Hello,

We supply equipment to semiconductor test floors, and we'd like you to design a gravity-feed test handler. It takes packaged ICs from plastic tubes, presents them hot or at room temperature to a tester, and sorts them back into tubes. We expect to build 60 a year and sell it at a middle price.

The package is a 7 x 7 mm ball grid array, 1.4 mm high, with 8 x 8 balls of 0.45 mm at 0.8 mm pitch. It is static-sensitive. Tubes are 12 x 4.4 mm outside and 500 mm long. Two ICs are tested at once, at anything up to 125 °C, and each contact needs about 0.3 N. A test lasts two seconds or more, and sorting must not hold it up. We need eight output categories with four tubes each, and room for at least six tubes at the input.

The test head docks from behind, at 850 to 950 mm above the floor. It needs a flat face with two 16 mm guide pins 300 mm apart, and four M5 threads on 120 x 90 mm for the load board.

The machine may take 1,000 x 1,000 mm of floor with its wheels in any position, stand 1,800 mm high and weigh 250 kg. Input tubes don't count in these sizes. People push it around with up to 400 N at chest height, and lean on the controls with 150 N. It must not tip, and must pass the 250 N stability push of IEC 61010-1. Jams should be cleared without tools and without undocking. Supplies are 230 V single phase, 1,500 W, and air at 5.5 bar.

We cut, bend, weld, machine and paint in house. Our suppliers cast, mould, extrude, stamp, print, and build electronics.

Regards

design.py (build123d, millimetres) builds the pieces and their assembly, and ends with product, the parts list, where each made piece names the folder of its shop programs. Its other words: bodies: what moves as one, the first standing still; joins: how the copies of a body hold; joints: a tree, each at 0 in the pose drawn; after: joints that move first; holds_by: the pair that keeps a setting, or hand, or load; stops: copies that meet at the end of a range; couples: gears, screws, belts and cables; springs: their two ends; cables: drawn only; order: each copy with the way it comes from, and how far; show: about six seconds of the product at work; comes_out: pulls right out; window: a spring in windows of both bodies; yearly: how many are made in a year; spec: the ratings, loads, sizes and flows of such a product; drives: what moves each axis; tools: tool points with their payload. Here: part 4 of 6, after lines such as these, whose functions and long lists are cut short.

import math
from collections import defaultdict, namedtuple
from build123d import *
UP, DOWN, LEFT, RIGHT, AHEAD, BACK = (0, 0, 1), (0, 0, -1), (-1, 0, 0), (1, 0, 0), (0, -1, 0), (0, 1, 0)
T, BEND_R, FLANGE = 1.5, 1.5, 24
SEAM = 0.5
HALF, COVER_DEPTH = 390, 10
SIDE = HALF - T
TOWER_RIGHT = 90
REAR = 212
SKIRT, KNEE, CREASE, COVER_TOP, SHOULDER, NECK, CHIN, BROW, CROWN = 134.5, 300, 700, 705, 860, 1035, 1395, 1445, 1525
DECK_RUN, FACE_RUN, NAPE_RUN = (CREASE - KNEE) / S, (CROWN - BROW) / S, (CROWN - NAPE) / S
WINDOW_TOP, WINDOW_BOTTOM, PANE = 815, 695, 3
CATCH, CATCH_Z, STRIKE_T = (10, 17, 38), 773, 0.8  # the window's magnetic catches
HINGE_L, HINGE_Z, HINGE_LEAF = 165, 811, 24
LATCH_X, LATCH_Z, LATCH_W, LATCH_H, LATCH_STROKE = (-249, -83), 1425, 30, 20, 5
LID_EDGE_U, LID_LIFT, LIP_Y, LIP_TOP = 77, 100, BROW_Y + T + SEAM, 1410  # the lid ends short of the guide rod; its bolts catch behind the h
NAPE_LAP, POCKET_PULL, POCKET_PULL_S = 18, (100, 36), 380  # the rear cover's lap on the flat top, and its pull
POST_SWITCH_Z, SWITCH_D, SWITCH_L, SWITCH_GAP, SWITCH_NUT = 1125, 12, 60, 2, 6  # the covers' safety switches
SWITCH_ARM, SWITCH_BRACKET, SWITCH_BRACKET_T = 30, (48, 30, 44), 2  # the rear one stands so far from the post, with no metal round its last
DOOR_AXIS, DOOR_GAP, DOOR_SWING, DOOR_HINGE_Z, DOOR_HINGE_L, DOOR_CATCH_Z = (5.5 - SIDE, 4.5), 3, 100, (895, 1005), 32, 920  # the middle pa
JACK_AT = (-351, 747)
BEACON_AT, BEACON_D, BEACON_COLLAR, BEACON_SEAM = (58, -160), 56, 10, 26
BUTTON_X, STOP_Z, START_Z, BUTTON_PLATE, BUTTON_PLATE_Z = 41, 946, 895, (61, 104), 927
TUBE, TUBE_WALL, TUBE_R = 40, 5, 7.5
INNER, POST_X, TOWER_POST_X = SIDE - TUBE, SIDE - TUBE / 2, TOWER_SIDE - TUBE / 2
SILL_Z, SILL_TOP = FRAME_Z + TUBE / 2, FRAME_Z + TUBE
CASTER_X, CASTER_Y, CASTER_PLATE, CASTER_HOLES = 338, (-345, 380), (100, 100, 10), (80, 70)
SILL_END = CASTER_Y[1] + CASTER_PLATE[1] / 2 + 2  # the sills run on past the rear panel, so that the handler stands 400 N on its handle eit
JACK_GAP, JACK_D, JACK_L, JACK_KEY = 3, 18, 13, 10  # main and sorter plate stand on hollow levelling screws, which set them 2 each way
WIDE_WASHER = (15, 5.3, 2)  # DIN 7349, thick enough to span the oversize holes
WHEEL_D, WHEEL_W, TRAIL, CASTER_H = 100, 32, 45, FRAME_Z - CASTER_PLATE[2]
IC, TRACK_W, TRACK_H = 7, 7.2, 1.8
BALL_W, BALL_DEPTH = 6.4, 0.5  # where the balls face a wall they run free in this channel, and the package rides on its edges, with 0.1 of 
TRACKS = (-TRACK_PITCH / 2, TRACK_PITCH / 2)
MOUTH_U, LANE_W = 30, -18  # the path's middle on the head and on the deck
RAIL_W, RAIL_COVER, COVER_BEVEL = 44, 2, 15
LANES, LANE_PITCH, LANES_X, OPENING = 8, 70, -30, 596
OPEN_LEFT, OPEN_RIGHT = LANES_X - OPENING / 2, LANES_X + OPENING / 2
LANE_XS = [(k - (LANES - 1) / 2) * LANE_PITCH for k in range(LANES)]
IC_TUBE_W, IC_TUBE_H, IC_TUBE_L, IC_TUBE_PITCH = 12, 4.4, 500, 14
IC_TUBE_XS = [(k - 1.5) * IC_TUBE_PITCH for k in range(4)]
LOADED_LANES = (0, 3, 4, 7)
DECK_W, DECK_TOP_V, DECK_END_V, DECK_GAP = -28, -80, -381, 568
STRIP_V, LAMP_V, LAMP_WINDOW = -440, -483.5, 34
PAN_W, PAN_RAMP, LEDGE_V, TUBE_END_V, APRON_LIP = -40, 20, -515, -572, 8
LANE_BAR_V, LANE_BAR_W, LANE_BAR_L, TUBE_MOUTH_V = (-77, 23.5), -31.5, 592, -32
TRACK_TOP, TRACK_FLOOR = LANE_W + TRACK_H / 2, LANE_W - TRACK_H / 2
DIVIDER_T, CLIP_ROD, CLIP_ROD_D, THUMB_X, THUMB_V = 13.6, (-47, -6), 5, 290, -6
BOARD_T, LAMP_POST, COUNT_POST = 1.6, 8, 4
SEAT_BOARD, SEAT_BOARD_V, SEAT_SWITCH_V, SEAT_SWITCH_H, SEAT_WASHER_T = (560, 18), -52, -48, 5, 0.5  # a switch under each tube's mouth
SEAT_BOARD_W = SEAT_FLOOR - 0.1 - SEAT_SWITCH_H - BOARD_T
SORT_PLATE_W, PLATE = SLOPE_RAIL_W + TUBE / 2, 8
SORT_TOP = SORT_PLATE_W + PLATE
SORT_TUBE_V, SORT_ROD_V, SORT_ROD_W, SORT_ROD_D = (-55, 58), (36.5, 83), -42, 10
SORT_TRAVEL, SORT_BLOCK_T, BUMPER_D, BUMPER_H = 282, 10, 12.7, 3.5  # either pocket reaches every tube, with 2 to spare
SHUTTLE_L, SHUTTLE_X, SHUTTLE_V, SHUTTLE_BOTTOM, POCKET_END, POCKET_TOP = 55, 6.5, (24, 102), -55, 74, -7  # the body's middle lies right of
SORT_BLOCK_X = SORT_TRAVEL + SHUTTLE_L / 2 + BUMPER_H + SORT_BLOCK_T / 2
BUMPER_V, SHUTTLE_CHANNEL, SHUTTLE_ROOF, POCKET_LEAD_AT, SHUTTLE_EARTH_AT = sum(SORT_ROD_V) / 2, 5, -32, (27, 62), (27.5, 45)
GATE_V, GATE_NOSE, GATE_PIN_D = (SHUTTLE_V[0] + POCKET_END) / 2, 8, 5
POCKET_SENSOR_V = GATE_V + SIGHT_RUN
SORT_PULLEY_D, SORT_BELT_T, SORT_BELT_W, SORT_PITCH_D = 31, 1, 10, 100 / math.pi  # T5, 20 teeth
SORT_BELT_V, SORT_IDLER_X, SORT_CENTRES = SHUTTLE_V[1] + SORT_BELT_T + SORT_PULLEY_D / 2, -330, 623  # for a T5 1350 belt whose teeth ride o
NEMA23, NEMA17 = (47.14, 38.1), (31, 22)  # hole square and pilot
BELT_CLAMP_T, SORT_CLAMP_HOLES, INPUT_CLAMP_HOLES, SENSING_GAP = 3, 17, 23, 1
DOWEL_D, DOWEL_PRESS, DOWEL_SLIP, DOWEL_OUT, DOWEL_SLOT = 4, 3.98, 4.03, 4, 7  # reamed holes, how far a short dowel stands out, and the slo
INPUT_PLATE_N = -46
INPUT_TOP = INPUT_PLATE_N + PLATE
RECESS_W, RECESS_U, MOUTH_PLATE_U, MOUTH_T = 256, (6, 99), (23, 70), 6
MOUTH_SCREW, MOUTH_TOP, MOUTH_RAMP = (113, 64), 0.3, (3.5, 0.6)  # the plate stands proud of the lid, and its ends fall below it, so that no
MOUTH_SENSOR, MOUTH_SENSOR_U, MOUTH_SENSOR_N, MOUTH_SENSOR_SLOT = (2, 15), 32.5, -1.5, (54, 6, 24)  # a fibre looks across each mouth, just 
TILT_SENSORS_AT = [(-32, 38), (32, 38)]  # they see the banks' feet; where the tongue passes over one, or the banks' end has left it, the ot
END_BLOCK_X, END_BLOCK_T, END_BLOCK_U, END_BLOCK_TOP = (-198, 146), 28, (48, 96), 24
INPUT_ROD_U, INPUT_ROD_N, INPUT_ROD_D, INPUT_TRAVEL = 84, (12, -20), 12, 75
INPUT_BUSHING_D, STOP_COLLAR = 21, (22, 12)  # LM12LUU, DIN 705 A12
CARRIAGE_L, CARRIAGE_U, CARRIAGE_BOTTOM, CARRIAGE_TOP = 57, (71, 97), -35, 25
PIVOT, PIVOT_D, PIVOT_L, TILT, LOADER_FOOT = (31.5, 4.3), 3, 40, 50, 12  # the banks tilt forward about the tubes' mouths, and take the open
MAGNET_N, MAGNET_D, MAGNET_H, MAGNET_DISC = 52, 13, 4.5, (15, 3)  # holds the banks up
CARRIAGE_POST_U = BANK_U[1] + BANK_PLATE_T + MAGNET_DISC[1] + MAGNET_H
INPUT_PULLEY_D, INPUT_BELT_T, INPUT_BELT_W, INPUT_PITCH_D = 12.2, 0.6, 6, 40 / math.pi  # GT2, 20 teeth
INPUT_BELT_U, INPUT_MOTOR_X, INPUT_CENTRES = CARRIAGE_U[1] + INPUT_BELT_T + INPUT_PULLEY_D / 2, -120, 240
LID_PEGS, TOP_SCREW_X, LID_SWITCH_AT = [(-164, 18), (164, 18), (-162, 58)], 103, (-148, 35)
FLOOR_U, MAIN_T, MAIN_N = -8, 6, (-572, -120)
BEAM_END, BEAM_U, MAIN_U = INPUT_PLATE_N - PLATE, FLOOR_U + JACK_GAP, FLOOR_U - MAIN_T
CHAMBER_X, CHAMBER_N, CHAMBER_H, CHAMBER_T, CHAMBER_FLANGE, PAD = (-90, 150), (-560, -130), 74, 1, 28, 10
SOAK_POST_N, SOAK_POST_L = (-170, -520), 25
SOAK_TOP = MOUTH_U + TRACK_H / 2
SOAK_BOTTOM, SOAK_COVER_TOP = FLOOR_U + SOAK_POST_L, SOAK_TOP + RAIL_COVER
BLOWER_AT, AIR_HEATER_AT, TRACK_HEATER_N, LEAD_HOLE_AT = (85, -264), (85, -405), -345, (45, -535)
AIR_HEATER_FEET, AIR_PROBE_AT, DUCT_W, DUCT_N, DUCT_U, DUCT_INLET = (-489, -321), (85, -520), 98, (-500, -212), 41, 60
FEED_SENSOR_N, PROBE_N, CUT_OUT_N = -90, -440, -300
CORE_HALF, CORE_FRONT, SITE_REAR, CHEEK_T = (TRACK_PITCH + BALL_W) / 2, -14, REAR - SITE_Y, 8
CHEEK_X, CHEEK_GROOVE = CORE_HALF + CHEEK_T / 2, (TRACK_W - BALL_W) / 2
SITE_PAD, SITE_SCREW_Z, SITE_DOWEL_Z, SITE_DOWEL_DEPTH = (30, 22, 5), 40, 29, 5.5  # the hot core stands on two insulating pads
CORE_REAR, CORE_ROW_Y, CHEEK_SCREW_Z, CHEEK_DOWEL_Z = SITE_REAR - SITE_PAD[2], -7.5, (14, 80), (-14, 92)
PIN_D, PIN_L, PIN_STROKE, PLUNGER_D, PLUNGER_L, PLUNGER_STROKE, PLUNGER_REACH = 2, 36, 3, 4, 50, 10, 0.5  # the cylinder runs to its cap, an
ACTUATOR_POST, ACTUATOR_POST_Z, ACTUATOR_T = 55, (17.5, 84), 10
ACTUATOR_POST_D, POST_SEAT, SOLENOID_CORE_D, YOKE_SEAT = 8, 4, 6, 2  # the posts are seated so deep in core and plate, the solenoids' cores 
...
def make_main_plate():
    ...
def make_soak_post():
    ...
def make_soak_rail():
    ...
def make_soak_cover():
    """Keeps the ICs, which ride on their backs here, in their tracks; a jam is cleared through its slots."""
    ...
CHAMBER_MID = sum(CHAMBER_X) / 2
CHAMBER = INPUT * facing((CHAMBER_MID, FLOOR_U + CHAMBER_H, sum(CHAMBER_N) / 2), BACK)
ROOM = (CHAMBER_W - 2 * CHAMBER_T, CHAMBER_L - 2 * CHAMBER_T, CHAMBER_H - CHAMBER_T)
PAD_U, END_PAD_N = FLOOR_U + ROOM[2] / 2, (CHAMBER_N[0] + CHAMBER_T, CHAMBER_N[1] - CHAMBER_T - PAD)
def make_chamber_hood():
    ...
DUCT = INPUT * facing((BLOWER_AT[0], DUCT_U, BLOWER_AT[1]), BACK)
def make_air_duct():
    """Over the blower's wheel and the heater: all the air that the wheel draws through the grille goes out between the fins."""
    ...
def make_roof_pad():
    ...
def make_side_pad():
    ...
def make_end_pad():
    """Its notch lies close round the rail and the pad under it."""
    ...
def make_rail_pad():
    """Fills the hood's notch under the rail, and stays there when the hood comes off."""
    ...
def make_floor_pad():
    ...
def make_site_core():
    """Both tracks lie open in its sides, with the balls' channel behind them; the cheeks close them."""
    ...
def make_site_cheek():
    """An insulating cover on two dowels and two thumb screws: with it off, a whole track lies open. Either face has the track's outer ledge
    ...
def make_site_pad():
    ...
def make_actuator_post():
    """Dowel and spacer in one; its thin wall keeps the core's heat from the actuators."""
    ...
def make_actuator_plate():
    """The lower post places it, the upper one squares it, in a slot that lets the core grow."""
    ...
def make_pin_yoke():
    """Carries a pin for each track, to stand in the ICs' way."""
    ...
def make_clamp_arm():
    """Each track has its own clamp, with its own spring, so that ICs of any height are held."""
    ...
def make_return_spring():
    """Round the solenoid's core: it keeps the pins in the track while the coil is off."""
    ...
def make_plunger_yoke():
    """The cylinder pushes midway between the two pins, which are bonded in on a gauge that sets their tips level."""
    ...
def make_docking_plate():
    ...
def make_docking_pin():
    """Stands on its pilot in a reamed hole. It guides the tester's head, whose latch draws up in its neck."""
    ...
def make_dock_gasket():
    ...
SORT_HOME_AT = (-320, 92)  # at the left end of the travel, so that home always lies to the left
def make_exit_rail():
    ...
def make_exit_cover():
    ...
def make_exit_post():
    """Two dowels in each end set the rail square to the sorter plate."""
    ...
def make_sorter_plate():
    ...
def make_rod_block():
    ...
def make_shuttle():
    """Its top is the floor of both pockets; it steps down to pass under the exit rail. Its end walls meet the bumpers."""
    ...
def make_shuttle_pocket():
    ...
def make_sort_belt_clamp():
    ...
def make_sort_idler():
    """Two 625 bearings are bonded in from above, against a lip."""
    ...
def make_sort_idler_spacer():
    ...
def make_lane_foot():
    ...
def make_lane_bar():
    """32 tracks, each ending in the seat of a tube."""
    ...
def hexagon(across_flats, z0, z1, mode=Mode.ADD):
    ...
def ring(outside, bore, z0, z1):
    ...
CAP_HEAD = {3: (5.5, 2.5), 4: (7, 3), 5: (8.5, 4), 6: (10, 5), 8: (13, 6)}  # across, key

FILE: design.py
def make_screw(kind, d, length):
    r = d / 2
    shank = [(0, -length), (0.8 * r, -length), (r, 0.12 * d - length)]
    with BuildPart() as screw:
        if kind == CAP:
            head, key = CAP_HEAD[d]
            turned([*shank, (r, 0), (head / 2, 0), (head / 2, 0.9 * d), (0.45 * head, d), (0, d)])
            hexagon(key, 0.45 * d, d, CUT)
        elif kind == BUTTON:
            turned([*shank, (r, 0), (0.95 * d, 0), (0.95 * d, 0.08 * d), (0.86 * d, 0.22 * d), (0.39 * d, 0.55 * d), (0, 0.55 * d)])
            hexagon(0.62 * d, 0.2 * d, d, CUT)
        elif kind == SUNK:
            turned([*shank, (r, -0.62 * d), (1.12 * d, 0), (0, 0)])
            hexagon(0.62 * d, -0.44 * d, 0, CUT)
        elif kind == GRUB:
            turned([*shank, (r, 0), (0, 0)])
            hexagon(r, -r, 0, CUT)
        elif kind == TAPPING:
            turned([(0, -length), (0.1 * d, -length), (r, 0.8 * d - length), (r, 0), (0.95 * d, 0), (0.95 * d, 0.48 * d), (0.62 * d, 0.83 * d), (0, 0.83 * d)])
        elif kind == THUMB:
            turned([*shank, (r, 0), (d, 0), (d, 2.2 * d), (1.5 * d, 2.2 * d), (1.5 * d, 3.4 * d), (1.3 * d, 3.6 * d), (0, 3.6 * d)])
        else:
            hexagon(7, 0, length)
            rounds(d, -6, 0)
            rounds(d, length - 8, length, mode=CUT)
    return screw.part


def make_nut(d, across_flats, height):
    with BuildPart() as nut:
        hexagon(across_flats, 0, height)
        rounds(d, 0, height, mode=CUT)
    return nut.part


def make_lock_nut():
    with BuildPart() as nut:
        hexagon(8, 0, 4.7)
        turned([(0, 4.7), (3.75, 4.7), (3.75, 5.6), (3.2, 6.2), (0, 6.2)])
        rounds(5, 0, 6.2, mode=CUT)
    return nut.part


def make_shoulder_screw():
    """z = 0 is the seat of its shoulder."""
    with BuildPart() as screw:
        turned([(0, -8), (1.6, -8), (2, -7.5), (2, 0), (2.5, 0), (2.5, 16), (4.5, 16), (4.5, 20), (0, 20)])
        hexagon(2.5, 17.5, 20, CUT)
    return screw.part


def make_clinch_nut():
    with BuildPart() as nut:
        turned([(2, -0.9), (CLINCH_HOLE / 2, -0.9), (CLINCH_HOLE / 2, 0), (3.95, 0), (3.95, 2), (2, 2)])
    return nut.part


def make_dowel(d, length):
    with BuildPart() as pin:
        Cylinder(d / 2, length, align=LOW)
        chamfer(pin.edges().filter_by(GeomType.CIRCLE), d / 10)
    return pin.part


def make_caster_head():
    with BuildPart() as head:
        pads(Plane.XY, [(0, 0, 100, 90)], -3, 8)
        turned([(0, -3), (33, -3), (33, -10), (7, -10), (7, -15), (11, -15), (11, -17), (0, -17)])
        rounds(CLEAR[8], 0, -3, grid(both(CASTER_HOLES[0] / 2), both(CASTER_HOLES[1] / 2), [0]), CUT)
    return head.part


def make_caster_fork():
    top, hub, gap = CASTER_H - 10.1, WHEEL_D / 2, WHEEL_W / 2 + 2
    with BuildPart() as fork:
        rounds(68, top, top - 4.8)
        for y in (gap + 3, -gap):
            prism(Plane.XZ.offset(-y), [(-26, top - 4), (26, top - 4), (14, 80), (12 - TRAIL, hub - 12), (-12 - TRAIL, hub - 12), (-12 - TRAIL, hub + 30)], 3, 3)
        rounds(12, -gap - 3, gap + 3, [facing((-TRAIL, 0, hub), BACK)])
        rounds(17, 0, 4, [facing((-TRAIL, gap + 3, hub), BACK), facing((-TRAIL, -gap - 3, hub), AHEAD)])
        prism(Plane.XZ.offset(-14), [(-30, top - 1.5), (-64, top - 3), (-80, top - 8), (-80, top - 11), (-64, top - 6), (-30, top - 4.5)], 28)  # the brake's pedal
        rounds(14.1, top, top - 4.8, mode=CUT)
    return fork.part


def make_caster_wheel():
    r, w = WHEEL_D / 2, WHEEL_W / 2
    with BuildPart() as wheel:
        turned([(6.05, -w - 1.9), (12, -w - 1.9), (14, -8), (35, -8), (38, -w), (r - 4, -w), (r, 6 - w), (r, w - 6), (r - 4, w), (38, w), (35, 8), (14, 8), (12, w + 1.9), (6.05, w + 1.9)])
    return wheel.part


def make_hinge_fixed():
    """Along x, about its pin."""
    half, under = HINGE_L / 2, WINDOW_TOP - HINGE_Z
    with BuildPart() as leaf:
        rounds(3, -half, half, [facing((0, 0, 0), RIGHT)])
        for x in (-half, half - 12):
            rounds(6, x, x + 12, [facing((0, 0, 0), RIGHT)])
            block((x, x + 12), (0, 6), (0, under))
        block(both(half), (4, 22), (under - T, under))
        clearance(HINGES[0], HINGE_SCREWS)
    return leaf.part


def make_hinge_leaf():
    half = HINGE_L / 2
    with BuildPart() as leaf:
        rounds(6, 12.1 - half, half - 12.1, [facing((0, 0, 0), RIGHT)])
        block(both(half - 12.1), (-2.5, 1), (-5, 0))
        block(both(half), (-2.5, 1), (-HINGE_LEAF, -3.4))
        rounds(3.1, -half, half, [facing((0, 0, 0), RIGHT)], CUT)
        tapped(HINGES[0], PANE_SCREWS, through=3.2)
    return leaf.part

def make_door_hinge_base():
    """About its pin; its block lies on the left panel."""
    half, wall = DOOR_HINGE_L / 2, -SIDE - DOOR_AXIS[0]
    with BuildPart() as base:
        block((wall, 2.8), (6, 16), both(half))
        rounds(3, -half, half)
        for z in (-half, half - 6):
            rounds(5.6, z, z + 6)
            block((-1.5, 2.8), (0, 6), (z, z + 6))
        tapped(DOOR_HINGES[0], DOOR_HINGE_SCREWS, through=9)
    return base.part


def make_door_hinge_leaf():
    half, back = DOOR_HINGE_L / 2 - 6.1, T - DOOR_AXIS[1]
    with BuildPart() as leaf:
        rounds(5.8, -half, half)
        block((0, 20), (back, 0), both(half))
        rounds(3.1, -half, half, mode=CUT)
    return leaf.part


def make_catch():
    """y = 0 is its magnet's face; those with a door switch have the same case."""
    with BuildPart() as catch:
        block(both(CATCH[0] / 2), (0, CATCH[1]), both(CATCH[2] / 2))
        clearance(CATCHES[0], CATCH_SCREWS[0])
    return catch.part


def make_latch():
    """Snaps into the band from behind; z = 0 is the band's face."""
    x, y = LATCH_W / 2, LATCH_H / 2
    with BuildPart() as latch:
        pads(Plane.XY.offset(-T), [(0, 0, LATCH_W, LATCH_H)], T + 1.2, 1.5)
        pads(Plane.XY.offset(-T), [(0, 0, LATCH_W + 6, LATCH_H + 4)], -8.5, 1)
        for hand, _ in HANDS:  # barbs
            prism(Plane.XZ.offset(-6), [(hand * (x - 1), 0.05), (hand * (x + 0.6), 0.05), (hand * x, 1.2), (hand * (x - 1), 1.2)], 12)
        pads(Plane.XY.offset(1.2), [(0, 0, LATCH_W - 6, LATCH_H - 5)], -3.7, 1, CUT)
        block(both(10.1), (-1.5, 1.5 + LATCH_STROKE), (-4, 0), CUT)
        block(both(10.1), (-y - 2, y), (-6.9, -3.7), CUT)
    return latch.part


def make_latch_bolt():
    """It reaches 4 down behind the lip."""
    with BuildPart() as bolt:
        block(both(10), (LIP_TOP - 4 - LATCH_Z, LATCH_H / 2 - LATCH_STROKE), (-6.8, -3.8))
        block(both(10), both(1.5), (-3.8, 0.8))  # for the finger
    return bolt.part


def make_pocket_pull():
    width, high = POCKET_PULL
    with BuildPart() as pull:
        pads(Plane.XY, [(0, 0, width + 8, high + 8)], 1.5, 5)
        pads(Plane.XY, [(0, 0, width - 0.2, high - 0.2)], -18, 3)
        pads(Plane.XY.offset(1.5), [(0, 0, width - 4, high - 4)], -17.5, 2, CUT)
        for hand, _ in HANDS:  # barbs
            prism(side_on(-10), [(hand * (high / 2 - 0.2), -T - 0.05), (hand * (high / 2 + 0.5), -T - 0.05), (hand * (high / 2 - 0.2), -7)], 20)
    return pull.part


def make_window_pull():
    """A finger hooks in behind its lip; z = 0 is the pane."""
    with BuildPart() as pull:
        prism(side_on(-30), [(0, 0), (26, 0), (26, 20), (13, 20), (13, 17), (23, 17), (23, 2), (0, 2)], 60, 0.8)
    return pull.part


def make_sill_plug():
    with BuildPart() as plug:
        pads(Plane.XY, [(0, 0, TUBE, TUBE)], 3, TUBE_R)
        pads(Plane.XY, [(0, 0, TUBE - 2 * TUBE_WALL, TUBE - 2 * TUBE_WALL)], -15, TUBE_R - TUBE_WALL)
        pads(Plane.XY, [(0, 0, 25, 25)], -15, 1, CUT)
    return plug.part


def make_levelling_screw():
    """z = 0 stands on the frame."""
    with BuildPart() as jack:
        rounds(JACK_D, 0, JACK_L)
        hexagon(JACK_KEY, 0, JACK_L, CUT)
    return jack.part


def panel_part(profile, hollow=()):
    with BuildPart() as part:
        turned(profile)
        if hollow:
            rounds(*hollow, mode=CUT)
    return part.part


def make_stop_button():
    return panel_part([(0, -42), (10.5, -42), (10.5, -14), (11, -14), (11, 0), (14.5, 0), (14.5, 7), (9, 8), (9, 14), (16, 14), (16, 20), (11, 25), (0, 26.5)])


def make_key_switch(d):
    r = d / 2
    with BuildPart() as switch:
        turned([(0, -38), (r - 0.5, -38), (r - 0.5, -16), (r, -16), (r, 0), (r + 3, 0), (r + 3, 3), (r + 1, 6), (0, 6)])
        prism(side_on(-1), [(-4, 6), (4, 6), (4, 10), (10, 13), (10, 26), (-10, 26), (-10, 13), (-4, 10)], 2, 1)
    return switch.part


def make_wrist_jack():
    return panel_part([(0, -18), (2, -18), (2, -10), (4, -10), (4, 0), (5.5, 0), (5.5, 3), (0, 3)], (4, 3, -8))


def make_beacon_base():
    r = BEACON_D / 2
    seam = [(r, BEACON_SEAM - 1), (r - 1, BEACON_SEAM), (r, BEACON_SEAM + 1)]  # between its foot and its terminal ring
    return panel_part([(0, -14), (11, -14), (11, 0), (r, 0), *seam, (r, 44), (0, 44)], (8, -14, 10))


def make_beacon_lens():
    """A plain bayonet collar, and the ribbed lens over it."""
    r, foot = BEACON_D / 2, 44 + BEACON_COLLAR
    ribs = [(r - 1.5 + 0.8 * (k % 2), foot + (90 - foot) * k / 12) for k in range(13)]
    return panel_part([(r, 44), (r, foot), *ribs, (25, 90), (25, 44)])


def make_beacon_cap():
    return panel_part([(0, 90), (BEACON_D / 2, 90), (BEACON_D / 2, 97), (25, 100), (0, 100)])


def make_grommet(wall=T):
    r = GROMMET_HOLE / 2
    return panel_part([(5.5, 1.5), (r + 2, 1.5), (r + 2, 0), (r, 0), (r, -wall), (r + 1, -wall), (r - 0.5, -wall - 3), (5.5, -wall - 3)])


def make_monitor():
    """7 inch tube with its chassis; z = 0 is the bezel's rear."""
    x, y = SCREEN_AT
    with BuildPart() as monitor:
        pads(Plane.XY.offset(MONITOR_Z), [(x, y, SCREEN[0] + 12, SCREEN[1] + 12)], -45, 8)
        pads(Plane.XY.offset(MONITOR_Z - 45), [(x, y, 120, 100)], -85, 12, taper=8)
        pads(Plane.XY.offset(MONITOR_Z), [(x + dx, y - 4, 14, 150) for dx in both(60)], -2, 2)
        clearance(CONSOLE_FACE, MONITOR_SCREWS)
    return monitor.part


def make_ic_tube():
    """Antistatic magazine for 7 x 7 packages, plugged at its lower end; it lies along -y from its mouth."""
    with BuildPart() as tube:
        pads(Plane.XZ, [(0, 0, IC_TUBE_W, IC_TUBE_H)], IC_TUBE_L, 1.2)
        pads(Plane.XZ, [(0, -0.2, TRACK_W + 0.6, TRACK_H + 1)], IC_TUBE_L - 6, mode=CUT)
    return tube.part


def make_stepper(size, length, face, shaft):
    """NEMA frame: z = 0 is its mounting face."""
    square, pilot = face
    holes = grid(both(square / 2), both(square / 2), [0])
    with BuildPart() as motor:
        pads(Plane.XY, [(0, 0, size, size)], -length, 4)
        rounds(pilot, 0, 1.6)
        if face is NEMA23:
            rounds(14, -5, -length, holes + grid(both(size / 2), both(size / 2), [0]), CUT)
            rounds(5, 0, -5, holes, CUT)
        else:
            rounds(3, 0, -5, holes, CUT)
        rounds(shaft + 0.1, 1.6, -8, mode=CUT)
        rounds(size / 2 + 0.1, -8, 8 - length, mode=CUT)
        block(both(8), (size / 2, size / 2 + 6), (2 - length, 12 - length))  # keyed socket
    return motor.part


def make_rotor(size, length, shaft, reach):
    with BuildPart() as rotor:
        rounds(shaft, -9, reach)
        rounds(size / 2, -8.05, 8.05 - length)
        block(both(shaft), (shaft / 2 - 0.5, shaft), (9, reach), CUT)  # the flat for the pulley's screw
    return rotor.part


def make_pulley(d, width, bore, hub_d, hub, at, screw):
    """20 teeth between flanges, about the belt's middle."""
    half, flange = width / 2 + 0.5, d / 2 + 2
    with BuildPart() as pulley:
        turned([(0, -half - 1 - hub), (hub_d / 2, -half - 1 - hub), (hub_d / 2, -half - 1), (flange, -half - 1), (flange, -half), (d / 2, -half), (d / 2, half), (flange, half), (flange, half + 1), (0, half + 1)])
        rounds(d / 13, -half, half, PolarLocations(d / 2, 20, 9).locations, CUT)
        rounds(bore, half + 1, -half - 1 - hub, mode=CUT)
        rounds(screw.d, 3, -screw.length - 1, seen([screw], at), CUT)
    return pulley.part


def make_collar(d, bore, wide, screw_d):
    with BuildPart() as collar:
        turned(rectangle((bore / 2, d / 2), both(wide / 2)))
        rounds(screw_d, 0, d, [facing((0, 0, 0), BACK)], CUT)
    return collar.part


def make_lug():
    with BuildPart() as lug:
        turned(rectangle((2.15, 4.5), (0, LUG_T)))
        block((-16, -4), both(2), (0, LUG_T))
        block((-16, -9), both(2), (0, 4))
    return lug.part


def make_cable_clip():
    """About its screw; the cable runs along x."""
    eye = [facing((0, *P_CLIP_EYE), RIGHT)]
    with BuildPart() as clip:
        block(both(4), (-4, P_CLIP_EYE[0]), (0, P_CLIP_T))
        rounds(2 * P_CLIP_EYE[1] - 0.1, -4, 4, eye)
        rounds(4, -4, 4, eye, CUT)
        rounds(CLEAR[3], 0, P_CLIP_T, mode=CUT)
    return clip.part


def make_earth_bar():
    with BuildPart() as bar:
        Box(*EARTH_BAR, align=LOW)
        clearance(Location((*EARTH_BAR_AT, TRAY_TOP)), EARTH_BAR_SCREWS)
    return bar.part


def make_input_idler():
    r = INPUT_PULLEY_D / 2
    return panel_part([(4.3, -4.5), (r + 2, -4.5), (r + 2, -3.5), (r, -3.5), (r, 3.5), (r + 2, 3.5), (r + 2, 4.5), (4.3, 4.5), (4.3, 1.05), (4.8, 1.05), (4.8, -1.05), (4.3, -1.05)])


def make_input_idler_race():
    return panel_part([(2.55, -5), (4.25, -5), (4.25, -1), (4.75, -1), (4.75, 1), (4.25, 1), (4.25, 5), (2.55, 5)])


def make_belt(centres, d, thick, width):
    with BuildPart() as belt:
        with BuildSketch():
            SlotCenterToCenter(centres, d + 2 * thick)  # its back only, without the teeth
            SlotCenterToCenter(centres, d, mode=CUT)
        extrude(amount=width / 2, both=True)
    return belt.part


def make_solenoid(d, length, nose, nose_l, core):
    """Tubular: z = 0 is its shoulder, the nose points to -z. The core's collar ends the stroke both ways."""
    seat = length / 3
    return panel_part([(core / 2 + 0.05, -nose_l), (nose / 2, -nose_l), (nose / 2, 0), (d / 2, 0), (d / 2, length), (0, length), (0, seat + 4 + PIN_STROKE), (core / 2 + 1.05, seat + 4 + PIN_STROKE), (core / 2 + 1.05, seat), (core / 2 + 0.05, seat)])


def make_solenoid_core():
    r = SOLENOID_CORE_D / 2
    return panel_part([(0, -CORE_REACH), (r, -CORE_REACH), (r, 13), (r + 1, 13), (r + 1, 17), (0, 17)], (3, -CORE_REACH, 8 - CORE_REACH))


def make_gate_core():
    reach, r = POCKET_TOP - TRACK_FLOOR - 0.2, GATE_PIN_D / 2
    return panel_part([(0, -reach), (r, -reach), (r, 8), (r + 1, 8), (r + 1, 12), (0, 12)])


def make_cylinder():
    """ISO 6432, 16 bore, 10 stroke."""
    with BuildPart() as barrel:
        turned([(3.05, -CYLINDER_NOSE), (8, -CYLINDER_NOSE), (8, 0), (10, 0), (10, 66), (8, 66), (8, 66 + CYLINDER_NOSE), (0, 66 + CYLINDER_NOSE), (0, 46), (8, 46), (8, 24), (3.05, 24)])
        rounds(8, 8.5, 20, [facing((0, 0, z), LEFT) for z in CYLINDER_PORTS])  # push-in fittings for 4 mm hose
    return barrel.part


def make_piston():
    return panel_part([(0, ROD_THREAD[1]), (2.4, ROD_THREAD[1]), (3, ROD_THREAD[1] + 0.6), (3, 34), (7.95, 34), (7.95, 46), (0, 46)])


def make_sensor(d, length, collar):
    """A threaded barrel, its face at z = 0 and its lock nut where it meets its plate."""
    with BuildPart() as sensor:
        rounds(d, 0, length)
        hexagon(d * 1.6, collar, collar + d / 2)
    return sensor.part


def make_probe(head_d, head_h, stem=0):
    tip = [(0, -10 - stem), (1.5, -10 - stem), (1.5, -10)] if stem else [(0, -10)]
    return panel_part([*tip, (2, -10), (2, 0), (head_d / 2, 0), (head_d / 2, head_h), (0, head_h)])


def make_magnet():
    return panel_part([(0, -7), (1.5, -7), (1.5, 0), (MAGNET_D / 2, 0), (MAGNET_D / 2, MAGNET_H), (0, MAGNET_H)])


def make_magnet_disc():
    with BuildPart() as disc:
        Cylinder(MAGNET_DISC[0] / 2, MAGNET_DISC[1], align=LOW)
        clearance(MAGNET_DISC_PLACE, MAGNET_DISC_SCREW)
    return disc.part


def make_contactor_socket():
    """Two spring-pin sockets on one insulating body. A floating plate in each nose centres the IC by its balls, and two pins locate the load board."""
    with BuildPart() as socket:
        block(both(26), (SITE_REAR + SEAM, SOCKET_FACE), both(17))
        block(both(CORE_HALF - 0.05), (CORE_REAR, SOCKET_FACE), both(17))
        for x in TRACKS:
            block(both(TRACK_W / 2 - 0.05, x), (TRACK_H / 2 + 0.05, SITE_REAR + SEAM), both(IC / 2 + 0.15))
            block(both(BALL_W / 2, x), (0, TRACK_H / 2 + BALL_DEPTH), both(IC), CUT)
        pads(Plane.XZ.offset(-SOCKET_FACE), [(x, 0, 12, 12) for x in TRACKS], 0.5, mode=CUT)
        rounds(2, 0, 3, [facing((hand * 22, SOCKET_FACE, hand * 12), BACK) for hand, _ in HANDS])
        rounds(6.2, 0, SOCKET_FACE, seen([SOCKET_SCREWS], SITE), CUT)
        clearance(SITE, SOCKET_SCREWS)
    return socket.part


def make_track_heater():
    with BuildPart() as heater:
        pads(above(SOAK_BOTTOM), [(0, TRACK_HEATER_N, 38, 280)], 4, 2)
        clearance(INPUT, TRACK_HEATER_SCREWS)
    return heater.part


def make_air_heater():
    """Thirteen fins along the stream, 0.1 m2: at 250 W they stand about 60 K over the air."""
    (x, n), core = AIR_HEATER_AT, (19, 27)
    with BuildPart() as heater:
        block(both(4, x), core, (AIR_HEATER_FEET[0] - 18, AIR_HEATER_FEET[1]))  # its terminals are at the lower end
        for leg in both(40, n):
            block(both(42, x), core, both(4, leg))
        pads(above(9), [(x + 7 * k, n, 1, 144) for k in range(-6, 7)], -28)
        rounds(12, 0, DUCT_U - CHAMBER_T - FLOOR_U, at_height(FLOOR_U, [(x, foot) for foot in AIR_HEATER_FEET]))
        tapped(INPUT, AIR_HEATER_SCREWS, DUCT_SCREWS, through=9)
    return heater.part


def make_blower_motor():
    with BuildPart() as motor:
        pads(Plane.XY, [(0, 0, 70, 70)], -3, 6)
        rounds(60, -3, -58)
        block(both(8), (-34, -28), (-28, -16))  # plug
        rounds(6.1, 0, -10, mode=CUT)
        rounds(30.1, -10, -48, mode=CUT)
        clearance(BLOWER, BLOWER_SCREWS)
    return motor.part


def make_blower_rotor():
    with BuildPart() as rotor:
        turned([(0, -47.95), (15, -47.95), (15, -10.05), (3, -10.05), (3, 36), (0, 36)])
        block(both(3), (2.5, 3), (26, 36), CUT)
    return rotor.part


def make_impeller():
    with BuildPart() as wheel:
        turned([(3, 24), (44, 24), (44, 25), (8, 25), (8, 36), (3, 36)])
        with BuildSketch(Plane.XY.offset(25)), PolarLocations(36, 12, 15):
            Rectangle(14, 1, rotation=25)
        extrude(amount=27)
        rounds(3, 1, -6, seen(IMPELLER_SCREW, BLOWER), CUT)
    return wheel.part


def make_fan_frame():
    with BuildPart() as frame:
        pads(Plane.XY, [(0, 0, 120, 120)], 25, 5)
        rounds(114, 0, 25, mode=CUT)
        pads(Plane.XY, [(0, 0, 116, 6), (0, 0, 6, 116)], 3)
        turned([(0, 0), (20, 0), (20, 4), (5, 4), (5, 18), (7, 18), (7, 20), (0, 20)])
        tapped(FAN, FAN_SCREWS, through=8)
    return frame.part


def make_fan_rotor():
    with BuildPart() as rotor:
        turned([(5.05, 4.1), (20, 4.1), (20, 23), (0, 23), (0, 20.1), (7.1, 20.1), (7.1, 17.9), (5.05, 17.9)])
        with Locations(*[Rot(0, 0, 72 * k) * Pos(36, 0, 13.5) * Rot(30, 0, 0) for k in range(5)]):
            Box(36, 26, 1.2)
    return rotor.part


def make_valve():
    with BuildPart() as valve:
        block(both(45, VALVE_AT[0] - 10), (REAR - 18, REAR), both(14, VALVE_AT[1]))
        rounds(8, 0, 10, [facing((VALVE_AT[0] + dx, REAR - 9, VALVE_AT[1] + 14 * way[2]), way) for dx, way in ((-6, UP), (6, UP), (0, DOWN))])
        rounds(8, 0, 16, [facing((x, REAR - 9, VALVE_AT[1] - 14), DOWN) for x in both(12, VALVE_AT[0])])  # the exhaust throttles set the plunger's speed each way
        clearance(WORLD, VALVE_SCREWS)
    return valve.part


REGULATOR = facing((REGULATOR_AT[0], REAR + T, REGULATOR_AT[1]), UP)


def make_regulator():
    with BuildPart() as unit:
        block(both(20), (0, 40), both(20))
        rounds(34, -95, -20, [(0, 21)])
        rounds(28, 20, 62, [(0, 21)])
        rounds(36, 40, 58, [facing((0, 0, 0), BACK)])
        rounds(14, 20, 36, [facing((0, 20, 0), way) for way in (LEFT, RIGHT)])  # G1/4 ports
        tapped(REGULATOR, REGULATOR_SCREWS, through=9)
    return unit.part


INLET, PORT = facing((INLET_AT[0], REAR + T, INLET_AT[1]), BACK), upright(PORT_AT[0], REAR, PORT_AT[1])


def make_inlet():
    with BuildPart() as inlet:
        pads(Plane.XY, [(0, 0, 58, 32)], 3, 3)
        pads(Plane.XY, [(0, 0, 32.4, 25.4)], -55, 2)
        pads(Plane.XY.offset(3), [(0, 0, 28, 21)], -20, 3, CUT)  # IEC 60320 C20
        pads(Plane.XY.offset(-17), [(-6.5, 4, 5, 2), (6.5, 4, 5, 2), (0, -4, 5, 2)], 15)
        clearance(INLET, INLET_SCREWS)
    return inlet.part


def make_breaker():
    """z = 0 lies on the inside of the panel. Its toggle stands between two cheeks, which take a padlock."""
    wide, high = (size - 1 for size in BREAKER_WINDOW)
    with BuildPart() as breaker:
        pads(Plane.XY, [(0, 0, *BREAKER[:2])], BREAKER[2], 1)
        pads(Plane.XY, [(0, 0, wide, high)], -3, 1)
        pads(Plane.XY, [(x, 0, 2, 24) for x in both(wide / 2 - 1)], -18)
        prism(side_on(-12), [(-4, -3), (6, -3), (12, -16), (8, -18)], 24)
        rounds(6, *both(wide / 2), along_x(0, [(0, -12)]), CUT)
        tapped(BREAKER_PLACE, BREAKER_SCREWS, through=6)
    return breaker.part


def make_port():
    with BuildPart() as port:
        pads(Plane.XY, [(0, 0, 53, 12.6)], 5, 1)
        prism(Plane.XY, [(-19.3, 4), (-18, -4), (18, -4), (19.3, 4)], -7, 2)  # D-sub 25
        pads(Plane.XY, [(0, 0, 38, 10)], 12, 1)
        tapped(PORT, PORT_SCREWS, through=5)
    return port.part


def make_transformer():
    return panel_part([(4, 0), (80, 0), (90, 10), (90, 70), (80, 80), (0, 80), (0, 22), (4, 22)])


SUPPLY = Location((*SUPPLY_AT, TRAY_TOP))


def make_supply():
    with BuildPart() as supply:
        block(both(107.5), both(57.5), (0, 50))
        block((92, 107.5), both(45), (22, 50), CUT)  # terminals
        tapped(SUPPLY, SUPPLY_SCREWS, through=8)
    return supply.part


def make_driver():
    with BuildPart() as driver:
        block(both(61), both(37.5), (0, 3))
        block(both(50), both(37.5), (3, 34))
        block(both(42), (37.5, 47), (12, 26))  # keyed plugs
        rounds(CLEAR[4], 0, 3, [(x, 0) for x in both(56)], CUT)
    return driver.part


DIN_PARTS = {"Inrush limiter": (0, -92, 35, 90, 55), "Contactor": (0, -48, 45, 78, 80), "Soak relay": (0, -10, 22.5, 98, 90), "Air relay": (0, 17, 22.5, 98, 90), "Site relay": (0, 44, 22.5, 98, 90),
             "Mains terminals": (0, 85, 48, 64, 44), "Fibre amplifier": (1, -116, 10, 72, 40), "Safety relay": (1, -30, 45, 98, 110), "Drive contactor": (1, 25, 45, 78, 80),
             "DC terminals": (1, 75, 30, 64, 44)}  # rail, x, wide, long, high
FIBRES = {name: 11 * k for k, name in enumerate(("left_feed", "right_feed", "left_site", "right_site", "left_mouth", "right_mouth"))}  # and where their amplifiers stand


def on_din(name, x=0):
    return DINS[DIN_PARTS[name][0]] * Pos(DIN_PARTS[name][1] + x, 0, 0)


def make_din_rail():
    """EN 60715, 35 x 7.5."""
    with BuildPart() as rail:
        prism(side_on(-130), [(-17.5, 7.5), (-12.5, 7.5), (-12.5, 1), (12.5, 1), (12.5, 7.5), (17.5, 7.5), (17.5, 6.5), (13.5, 6.5), (13.5, 0), (-13.5, 0), (-13.5, 6.5), (-17.5, 6.5)], 260)
        clearance(DINS[0], DIN_SCREWS)
    return rail.part


def make_din_part(name):
    wide, long, high = DIN_PARTS[name][2:]
    half = [(long / 2, 3), (long / 2, 0.65 * high), (22, 0.65 * high), (22, high)]
    catch = [(17.55, 7.5), (17.55, 6.45), (16.9, 6.45), (18.5, 3)]
    with BuildPart() as part:
        prism(side_on(-wide / 2), catch + half + [(-y, z) for y, z in (catch + half)[::-1]], wide)
    return part.part


# ---------------------------------------------------------------- copies
def lying(unit, x, y, z):
    """The place of a round piece that runs along a unit's x from that point."""
    return unit * facing((x, y, z), RIGHT)

def fitted(name):
    """All copies of a screw."""
    screw = make_screw(*SCREW_SIZES[name])
    return [at * screw for at in FASTENERS[name]]


def each(places, piece):
    return [at * piece for at in places]


SORT_ROD_L, INPUT_ROD_L = round(2 * SORT_BLOCK_X + SORT_BLOCK_T), END_BLOCK_X[1] - END_BLOCK_X[0] + END_BLOCK_T - 4
CLIP_ROD_L = LANES * LANE_PITCH + DIVIDER_T + 13
PANEL_NUTS = [upright(BUTTON_X, T + 5, z) for z in (STOP_Z, START_Z)] + [Location((*BEACON_AT, CROWN - T - 5))]
JACKS = [upright(JACK_AT[0], 0, JACK_AT[1]), facing((REAR_JACK_AT[0], REAR + T, REAR_JACK_AT[1]), BACK)]
GROMMETS = [facing((TOWER_RIGHT, *CONSOLE_LEAD), RIGHT), facing((CONSOLE_AT[0] - CASE[0] / 2, *CONSOLE_LEAD), LEFT), facing((AIR_HOLE_AT[0], REAR + T, AIR_HOLE_AT[1]), BACK), *GUARD_GROMMETS]
IDLER_SEATS = [SORT_IDLER * Pos(0, 0, SORT_PLATE_W), INPUT_IDLER * Pos(0, 0, INPUT_PLATE_N)]
IDLER_BEARINGS = [SORT_IDLER * Pos(0, 0, IDLER_TOP - drop) for drop in (10, 5)]
WHEELS = [at * facing((-TRAIL, 0, WHEEL_D / 2), BACK) for at in CASTERS]
IC_TUBES = [LANE_UNIT * Pos(LANE_XS[k] + x, TUBE_MOUTH_V - 1.2, LANE_W) for k in LOADED_LANES for x in IC_TUBE_XS]
BUMPERS = [at * facing((-hand * SORT_BLOCK_T / 2, BUMPER_V, SORT_ROD_W), way) for at, (hand, way) in zip(SORT_BLOCKS, HANDS)]
HOME_SENSORS = [INPUT * facing((*at, CARRIAGE_BOTTOM - SENSING_GAP), DOWN) for at in HOME_SENSORS_AT] + [DECK * facing((*SORT_HOME_AT, SHUTTLE_BOTTOM - SENSING_GAP), DOWN)]
TILT_SENSORS = [INPUT * facing((*at, MOUTH_TOP), DOWN) for at in TILT_SENSORS_AT]
SENSOR_NUTS = [INPUT * facing((*at, INPUT_PLATE_N), DOWN) for at in HOME_SENSORS_AT] + [DECK * facing((*SORT_HOME_AT, SORT_PLATE_W), DOWN)] + [at * Pos(0, 0, MOUTH_T) for at in TILT_SENSORS]
SWITCH_NUTS = [INPUT * facing((*LID_SWITCH_AT, INPUT_PLATE_N), DOWN)] + [SWITCH_BRACKET_PLACE * Pos(SWITCH_ARM, 0, z) for z in (0, -SWITCH_BRACKET_T - SWITCH_NUT)]
POCKET_SENSOR_W = TRACK_FLOOR - BALL_DEPTH - 0.2
POCKET_SENSORS = [SHUTTLE * facing((x, POCKET_SENSOR_V, POCKET_SENSOR_W), DOWN) for x in TRACKS]
SHORT_DOWELS = ([LANE_UNIT * facing(at, way) for dowels, way in ((LANE_DOWELS, UP), (FOOT_DOWELS, DOWN)) for at in dowels]
                + [SHUTTLE * facing((*at, w), way) for w, way in ((DECK_W, UP), (SORT_TOP, DOWN)) for at in EXIT_DOWELS] + CHEEK_DOWELS)
TRACK_PINS = [at * facing((x, 0, 0), BACK) for places, xs in ((CLAMP_ARMS, [0]), (YOKES, TRACKS)) for at in places for x in xs]
WASHER_ROWS = (SORT_PLATE_SCREWS, MAIN_SCREWS, DOCK_SCREWS, DOCK_PIN_SCREWS)
BEAM_SENSORS = [SITE * facing((hand * (CORE_HALF + CHEEK_GROOVE + 0.3), 0, 0), way) for hand, way in HANDS]
FEED_SENSORS = [INPUT * at for at in at_height(SOAK_TOP + 0.2, [(x, FEED_SENSOR_N) for x in TRACKS])]
AIR_PROBE = INPUT * facing((AIR_PROBE_AT[0], MAIN_U, AIR_PROBE_AT[1]), AHEAD)

if __name__ == "__main__":
    assembly = Compound(children=[
        *each([m.place for m in SILLS], make_sill()),  # Sill
        *each([m.place for m in CROSS_SILLS], make_cross_sill()),  # Cross sill
        *each([m.place for m in STUBS], make_stub()),  # Stub
        APRON_TUBE.place * make_apron_tube(),  # Apron tube-1
        REAR_TUBE.place * make_rear_tube(),  # Rear tube-1
        LINTEL.place * make_lintel(),  # Lintel-1
        *each([m.place for m in SLOPE_RAILS], make_slope_rail()),  # Slope rail
        LEFT_REAR_POST.place * make_left_rear_post(),  # Left rear post-1
        RIGHT_REAR_POST.place * make_right_rear_post(),  # Right rear post-1
        TOWER_REAR_POST.place * make_tower_rear_post(),  # Tower rear post-1
        LEFT_FRONT_POST.place * make_left_front_post(),  # Left front post-1
        RIGHT_FRONT_POST.place * make_right_front_post(),  # Right front post-1
        TOWER_FRONT_POST.place * make_tower_front_post(),  # Tower front post-1
        *each([m.place for m in BEAMS], make_head_beam()),  # Head beam
        *each([m.place for m in DECK_TUBES], make_deck_tube()),  # Deck tube
        *each([m.place for m in SORT_TUBES], make_sorter_tube()),  # Sorter tube
        *each(CASTER_SEATS, make_caster_plate()),  # Caster plate
        *each(BEAM_CAPS, make_beam_cap()),  # Beam cap
        *each([facing((x, SILL_END, SILL_Z), BACK) for x in both(POST_X)], make_sill_plug()),  # Sill plug
        *each(CASTER_SEATS, make_caster_head()),  # Caster head
        *each(CASTERS, make_caster_fork()),  # Caster fork
        *each(WHEELS, make_caster_wheel()),  # Caster wheel
        Location(Plane(origin=(-HALF - COVER_DEPTH, 0, 0), x_dir=AHEAD, z_dir=LEFT)) * make_left_side_cover(),  # Left side cover-1
        facing((HALF + COVER_DEPTH, 0, 0), RIGHT) * make_right_side_cover(),  # Right side cover-1
        DECK * Pos((OPEN_LEFT - HALF) / 2, 0, 0) * make_left_cheek(),  # Left cheek-1
        DECK * Pos((OPEN_RIGHT + HALF) / 2, 0, 0) * make_right_cheek(),  # Right cheek-1
        APRON * make_apron(),  # Apron-1
        LANE_UNIT * Pos(0, LAMP_V, -T) * make_lane_window(),  # Lane window-1
        *each([at * Pos(0, 0, -BOARD_T) for at in LAMP_SCREWS.places], panel_part([(1.5, 0), (3, 0), (3, -3.5), (7, -3.5), (7, -4.5), (1.5, -4.5)])),  # Board spacer
        LANE_UNIT * Pos(0, LAMP_V, -LAMP_POST - BOARD_T) * make_lamp_board(),  # Lamp board-1
        LANE_UNIT * Pos(0, 0, DECK_W) * make_deck(),  # Deck-1
        LANE_UNIT * Pos(0, 0, PAN_W) * make_tube_pan(),  # Tube pan-1
        FASCIA * make_fascia(),  # Fascia-1
        PANE_PLACE * make_sorter_window(),  # Sorter window-1
        PANE_PLACE * Pos(0, WINDOW_BOTTOM + 8 - HINGE_Z, 0) * make_window_pull(),  # Window pull-1
        *each(HINGES, make_hinge_fixed()),  # Hinge base
        *each(HINGES, make_hinge_leaf()),  # Hinge leaf
        *each([at * facing((0, 0, 0), AHEAD) for at in CATCHES[:2]], make_strike()),  # Strike
        CATCHES[0] * make_catch(),  # Window catch-1
        *each(CATCHES[1:], make_catch()),  # Door switch
        SITE_GUARD * make_site_guard(),  # Site guard-1
        *each(JACKS, make_wrist_jack()),  # Wrist jack
        *each([at * Pos(0, 0, -T - 4) for at in JACKS], make_nut(8, 13, 4)),  # Jack nut
        SHOULDER_PLACE * make_shoulder_cover(),  # Shoulder cover-1
        REAR_PANEL * make_rear_panel(),  # Rear panel-1
        LEFT_PANEL * make_left_panel(),  # Left panel-1
        TOWER_PANEL * make_tower_panel(),  # Tower panel-1
        MIDDLE * make_middle_panel(),  # Middle panel-1
        *each(DOOR_HINGES, make_door_hinge_base()),  # Door hinge base
        *each(DOOR_HINGES, make_door_hinge_leaf()),  # Door hinge leaf
        LOWER_HOOD_PLACE * make_lower_hood(),  # Lower hood-1
        upright(BUTTON_X, 0, BUTTON_PLATE_Z) * make_button_plate(),  # Button plate-1
        upright(BUTTON_X, -T, STOP_Z) * make_stop_button(),  # Stop button-1
        upright(BUTTON_X, -T, START_Z) * make_key_switch(22),  # Start switch-1
        *each(PANEL_NUTS, ring(29, 22, 0, 5)),  # Ring nut M22
        LEAN * make_head_cover(),  # Head cover-1
        UPPER_HOOD_PLACE * make_upper_hood(),  # Upper hood-1
        HEAD * make_top_cover(),  # Top cover-1
        HEAD * make_input_lid(),  # Input lid-1
        *each(LATCHES, make_latch()),  # Lid latch
        *each(LATCHES, make_latch_bolt()),  # Latch bolt
        NAPE_PLACE * make_rear_cover(),  # Rear cover-1
        NAPE_PLACE * Pos(0, POCKET_PULL_S - NAPE_RUN, 0) * make_pocket_pull(),  # Pocket pull-1

        *each(COVER_SWITCHES, make_dowel(SWITCH_D, SWITCH_L)),  # Cover switch
        *each(SWITCH_NUTS, make_nut(SWITCH_D, 18, SWITCH_NUT)),  # Switch nut
        SWITCH_BRACKET_PLACE * make_switch_bracket(),  # Switch bracket-1
        Location((*BEACON_AT, CROWN)) * make_beacon_base(),  # Beacon base-1
        Location((*BEACON_AT, CROWN)) * make_beacon_lens(),  # Beacon lens-1
        Location((*BEACON_AT, CROWN)) * make_beacon_cap(),  # Beacon cap-1
        HANDLE * make_push_handle(),  # Push handle-1
        *each(GROMMETS, make_grommet()),  # Grommet
        CONSOLE_FACE * make_console_bracket(),  # Console bracket-1
        CASE_PLACE * make_console_case(),  # Console case-1
        CONSOLE_FACE * make_console_bezel(),  # Console bezel-1
        CONSOLE_FACE * make_monitor(),  # Monitor-1
        CONSOLE_FACE * Pos(0, 0, KEY_BOARD_Z + BOARD_T) * make_key_mat(),  # Key mat-1
        CONSOLE_FACE * Pos(*KEY_BOARD_AT, KEY_BOARD_Z) * make_key_board(),  # Key board-1
        CONSOLE_FACE * Pos(*KEY_SWITCH_AT, CONSOLE[2]) * make_key_switch(16),  # Mode switch-1
        CONSOLE_FACE * Pos(*KEY_SWITCH_AT, CONSOLE[2] - KEY_WALL - 3) * ring(21, 16, 0, 3),  # Ring nut M16-1
        INPUT * make_input_plate(),  # Input plate-1
        *each(END_BLOCKS, make_end_block()),  # End block
        *each([lying(INPUT, END_BLOCK_X[0] - END_BLOCK_T / 2 + 2, INPUT_ROD_U, n) for n in INPUT_ROD_N], make_dowel(INPUT_ROD_D - 0.01, INPUT_ROD_L)),  # Input rod
        *each([lying(INPUT, 0, INPUT_ROD_U, n) for n in INPUT_ROD_N], ring(INPUT_BUSHING_D, INPUT_ROD_D + 0.03, *both(CARRIAGE_L / 2))),  # Input bushing
        *each(STOP_COLLARS, make_collar(STOP_COLLAR[0], INPUT_ROD_D, STOP_COLLAR[1], 6)),  # Stop collar
        INPUT * make_input_carriage(),  # Input carriage-1
        lying(INPUT, -PIVOT_L / 2, *PIVOT) * make_dowel(PIVOT_D, PIVOT_L),  # Bank pivot-1
        INPUT * facing((0, CARRIAGE_POST_U, MAGNET_N), AHEAD) * make_magnet(),  # Bank magnet-1
        MAGNET_DISC_PLACE * make_magnet_disc(),  # Magnet disc-1
        INPUT * facing((0, CARRIAGE_U[1] + INPUT_BELT_T, INPUT_ROD_N[1]), BACK) * make_input_belt_clamp(),  # Input belt clamp-1
        INPUT * make_bank_plate(),  # Bank plate-1
        *each(BANKS, make_tube_bank()),  # Tube bank
        *each(BANKS, make_bank_cap()),  # Bank cap
        *each(INPUT_CLIPS, make_input_clip()),  # Input clip
        *each(KEEPERS, make_bank_keeper()),  # Bank keeper
        INPUT * make_bank_key(),  # Bank key-1
        INPUT * make_mouth_plate(),  # Mouth plate-1
        *each(MOUTH_SENSORS, make_dowel(*MOUTH_SENSOR)),  # Mouth sensor
        *each(TILT_SENSORS, make_dowel(8, 30)),  # Tilt sensor
        INPUT * make_recess_guard(),  # Recess guard-1
        *each([INPUT * Pos(x, MOUTH_SCREW[1], INPUT_TOP) for x in both(MOUTH_SCREW[0])], make_mouth_post()),  # Mouth post
        *each([INPUT * Pos(*at, INPUT_TOP) for at in LID_PEGS + TOP_SPOTS], make_lid_post()),  # Lid post
        INPUT_STEPPER * make_stepper(42, 40, NEMA17, 5),  # Input motor-1
        INPUT_STEPPER * make_rotor(42, 40, 5, 24),  # Input rotor-1
        INPUT_PULLEY * make_pulley(INPUT_PULLEY_D, INPUT_BELT_W, 5, 15, 8, INPUT_PULLEY, *INPUT_PULLEY_SCREW),  # Input pulley-1
        INPUT_IDLER * Pos(0, 0, INPUT_ROD_N[1]) * make_input_idler(),  # Input idler-1
        INPUT_IDLER * Pos(0, 0, INPUT_ROD_N[1]) * make_input_idler_race(),  # Input idler race-1
        INPUT_IDLER * Pos(0, 0, INPUT_TOP) * make_input_idler_spacer(),  # Input idler spacer-1
        INPUT_MOTOR * Pos(INPUT_CENTRES / 2, 0, INPUT_ROD_N[1]) * make_belt(INPUT_CENTRES, INPUT_PULLEY_D, INPUT_BELT_T, INPUT_BELT_W),  # Input belt-1
        *each(HOME_SENSORS, make_dowel(8, 35)),  # Home sensor
        *each(SENSOR_NUTS, make_nut(8, 13, 4)),  # Sensor nut
        INPUT * make_main_plate(),  # Main plate-1
        *each(SORT_JACKS + MAIN_JACKS, make_levelling_screw()),  # Levelling screw
        *each([at * Pos(0, 0, -WIDE_WASHER[2]) for row in WASHER_ROWS for at in row.places], ring(*WIDE_WASHER[:2], 0, WIDE_WASHER[2])),  # Wide washer
        INPUT * make_floor_pad(),  # Floor pad-1
        *each([INPUT * at for at in at_height(FLOOR_U, [(0, n) for n in SOAK_POST_N])], make_soak_post()),  # Soak post
        INPUT * make_soak_rail(),  # Soak rail-1
        INPUT * make_soak_cover(),  # Soak cover-1
        INPUT * facing((0, SOAK_BOTTOM, SOAK_POST_N[0]), BACK) * make_shoulder_screw(),  # Shoulder screw-1
        INPUT * make_track_heater(),  # Track heater-1
        INPUT * make_air_heater(),  # Air heater-1
        DUCT * make_air_duct(),  # Air duct-1
        AIR_PROBE * make_probe(8, 8, 28),  # Air probe-1
        *each([INPUT * facing((0, SOAK_COVER_TOP, PROBE_N), BACK), SITE_PROBE], make_probe(8, 8)),  # Track probe
        *each([INPUT * facing((0, SOAK_COVER_TOP, CUT_OUT_N), BACK), SITE_CUT_OUT], make_probe(16, 11)),  # Cut-out
        *each(FEED_SENSORS, make_sensor(4, 14, RAIL_COVER - 0.2)),  # Feed sensor
        INPUT * facing((LEAD_HOLE_AT[0], MAIN_U, LEAD_HOLE_AT[1]), AHEAD) * make_grommet(MAIN_T),  # Chamber grommet-1
        BLOWER * make_blower_motor(),  # Blower motor-1
        BLOWER * make_blower_rotor(),  # Blower rotor-1
        BLOWER * make_impeller(),  # Impeller-1
        CHAMBER * make_chamber_hood(),  # Chamber hood-1
        CHAMBER * Pos(0, 0, -CHAMBER_T - PAD) * make_roof_pad(),  # Roof pad-1
        *each([CHAMBER * facing((hand * ROOM[0] / 2, 0, PAD_U - FLOOR_U - CHAMBER_H), way) * Pos(0, 0, -PAD) for hand, way in HANDS], make_side_pad()),  # Side pad
        *each([INPUT * Pos(CHAMBER_MID, PAD_U, n) for n in END_PAD_N], make_end_pad()),  # End pad
        *each([INPUT * Pos(0, FLOOR_U + SOAK_POST_L / 2, n) for n in END_PAD_N], make_rail_pad()),  # Rail pad
        SITE * make_site_core(),  # Site core-1
        *each(SITE_CHEEKS, make_site_cheek()),  # Site cheek
        *each(SITE_PADS, make_site_pad()),  # Site pad
        *each(ACTUATOR_POSTS, make_actuator_post()),  # Actuator post
        SITE * make_actuator_plate(),  # Actuator plate-1
        *each(CLAMP_ARMS, make_clamp_arm()),  # Clamp arm
        *each(YOKES, make_pin_yoke()),  # Pin yoke
        *each(TRACK_PINS, make_dowel(PIN_D, PIN_L)),  # Track pin
        *each(SOLENOIDS, make_solenoid(20, 39, 12, ACTUATOR_T, SOLENOID_CORE_D)),  # Solenoid
        *each(SOLENOIDS, make_solenoid_core()),  # Solenoid core
        *each([at * Pos(0, 0, -ACTUATOR_T - SPRING_L) for at in SOLENOIDS], make_return_spring()),  # Return spring
        CYLINDER * make_cylinder(),  # Cylinder-1
        CYLINDER * make_piston(),  # Piston-1
        CYLINDER * Pos(0, 0, -CYLINDER_NUT) * make_nut(16, 22, CYLINDER_NUT),  # Cylinder nut-1
        SITE * facing((0, PLUNGER_Y, 0), AHEAD) * make_nut(6, 10, 3.2),  # Rod nut-1
        SITE * Pos(0, PLUNGER_Y, 0) * make_plunger_yoke(),  # Plunger yoke-1
        *each([SITE * facing((x, PLUNGER_REACH - PLUNGER_STROKE - PLUNGER_L, 0), BACK) for x in TRACKS], make_dowel(PLUNGER_D, PLUNGER_L)),  # Plunger pin
        LUGS[5] * Pos(0, 0, LUG_T + LOCK_WASHER_T) * make_nut(4, 7, 3.2),  # Nut M4-1
        lying(SITE, -CARTRIDGE_L / 2, *CARTRIDGE_AT) * make_dowel(CARTRIDGE_D - 0.05, CARTRIDGE_L),  # Cartridge heater-1
        *each(BEAM_SENSORS, make_sensor(4, 20, CHEEK_T - CHEEK_GROOVE - 0.3)),  # Site sensor
        SITE * make_contactor_socket(),  # Test socket-1
        *each([at * Pos(0, 0, DOWEL_OUT - 10) for at in SHORT_DOWELS], make_dowel(DOWEL_D, 10)),  # Dowel
        *each([at * Pos(0, 0, 0.5 - SITE_DOWEL_DEPTH) for at in SITE_DOWELS], make_dowel(DOWEL_D, 20)),  # Site dowel
        DOCK * make_docking_plate(),  # Docking plate-1
        *each(DOCK_PINS, make_docking_pin()),  # Docking pin
        DOCK * Pos(0, 0, -DOCK_T - GASKET_T) * make_dock_gasket(),  # Dock gasket-1
        WORLD * make_valve(),  # Valve-1
        SHUTTLE * make_exit_rail(),  # Exit rail-1
        SHUTTLE * make_exit_cover(),  # Exit cover-1
        SHUTTLE * make_exit_post(),  # Exit post-1
        DECK * make_sorter_plate(),  # Sorter plate-1
        *each(SORT_BLOCKS, make_rod_block()),  # Rod block
        *each(BUMPERS, panel_part([(0, 0), (BUMPER_D / 2, 0), (BUMPER_D / 2 - 0.5, -BUMPER_H), (0, -BUMPER_H)])),  # Bumper
        *each([lying(LANE_UNIT, SHUTTLE_X - SORT_ROD_L / 2, v, SORT_ROD_W) for v in SORT_ROD_V], make_dowel(SORT_ROD_D - 0.01, SORT_ROD_L)),  # Sort rod
        *each([lying(SHUTTLE, SHUTTLE_X, v, SORT_ROD_W) for v in SORT_ROD_V], ring(19, SORT_ROD_D + 0.03, *both(SHUTTLE_L / 2))),  # Sort bushing
        SHUTTLE * make_shuttle(),  # Shuttle-1
        *each(POCKETS, make_shuttle_pocket()),  # Shuttle pocket
        *each(POCKET_SENSORS, make_sensor(4, 20, POCKET_SENSOR_W - SHUTTLE_ROOF)),  # Pocket sensor
        *each(GATES, make_solenoid(13, 24, 8, GATE_NOSE, GATE_PIN_D)),  # Gate solenoid
        *each(GATES, make_gate_core()),  # Gate pin
        SHUTTLE * facing((SHUTTLE_X, SHUTTLE_V[1] + SORT_BELT_T, SORT_ROD_W), BACK) * make_sort_belt_clamp(),  # Sort belt clamp-1
        SORT_STEPPER * make_stepper(56.4, 56, NEMA23, 8),  # Sort motor-1
        SORT_STEPPER * make_rotor(56.4, 56, 8, 30),  # Sort rotor-1
        SORT_PULLEY * make_pulley(SORT_PULLEY_D, SORT_BELT_W, 8, 22, 9, SORT_PULLEY, *SORT_PULLEY_SCREW),  # Sort pulley-1
        SORT_IDLER * Pos(0, 0, SORT_ROD_W) * make_sort_idler(),  # Sort idler-1
        *each(IDLER_BEARINGS, ring(8.5, 5, 0, 5)),  # Idler inner ring
        *each(IDLER_BEARINGS, ring(16, 8.6, 0, 5)),  # Idler outer ring
        SORT_IDLER * Pos(0, 0, SORT_TOP) * make_sort_idler_spacer(),  # Sort idler spacer-1
        SORT_IDLER * Pos(SORT_CENTRES / 2, 0, SORT_ROD_W) * make_belt(SORT_CENTRES, SORT_PULLEY_D, SORT_BELT_T, SORT_BELT_W),  # Sort belt-1
        *each([at * Pos(0, 0, -1) for at in IDLER_SEATS], ring(10, 5.3, 0, 1)),  # Washer M5
        *each([at * facing((0, 0, -1), DOWN) for at in IDLER_SEATS], make_lock_nut()),  # Lock nut M5
        *each(LANE_FEET, make_lane_foot()),  # Lane foot
        LANE_UNIT * make_lane_bar(),  # Lane bar-1
        LANE_UNIT * Pos(0, SEAT_BOARD_V, SEAT_BOARD_W) * make_seat_board(),  # Seat board-1
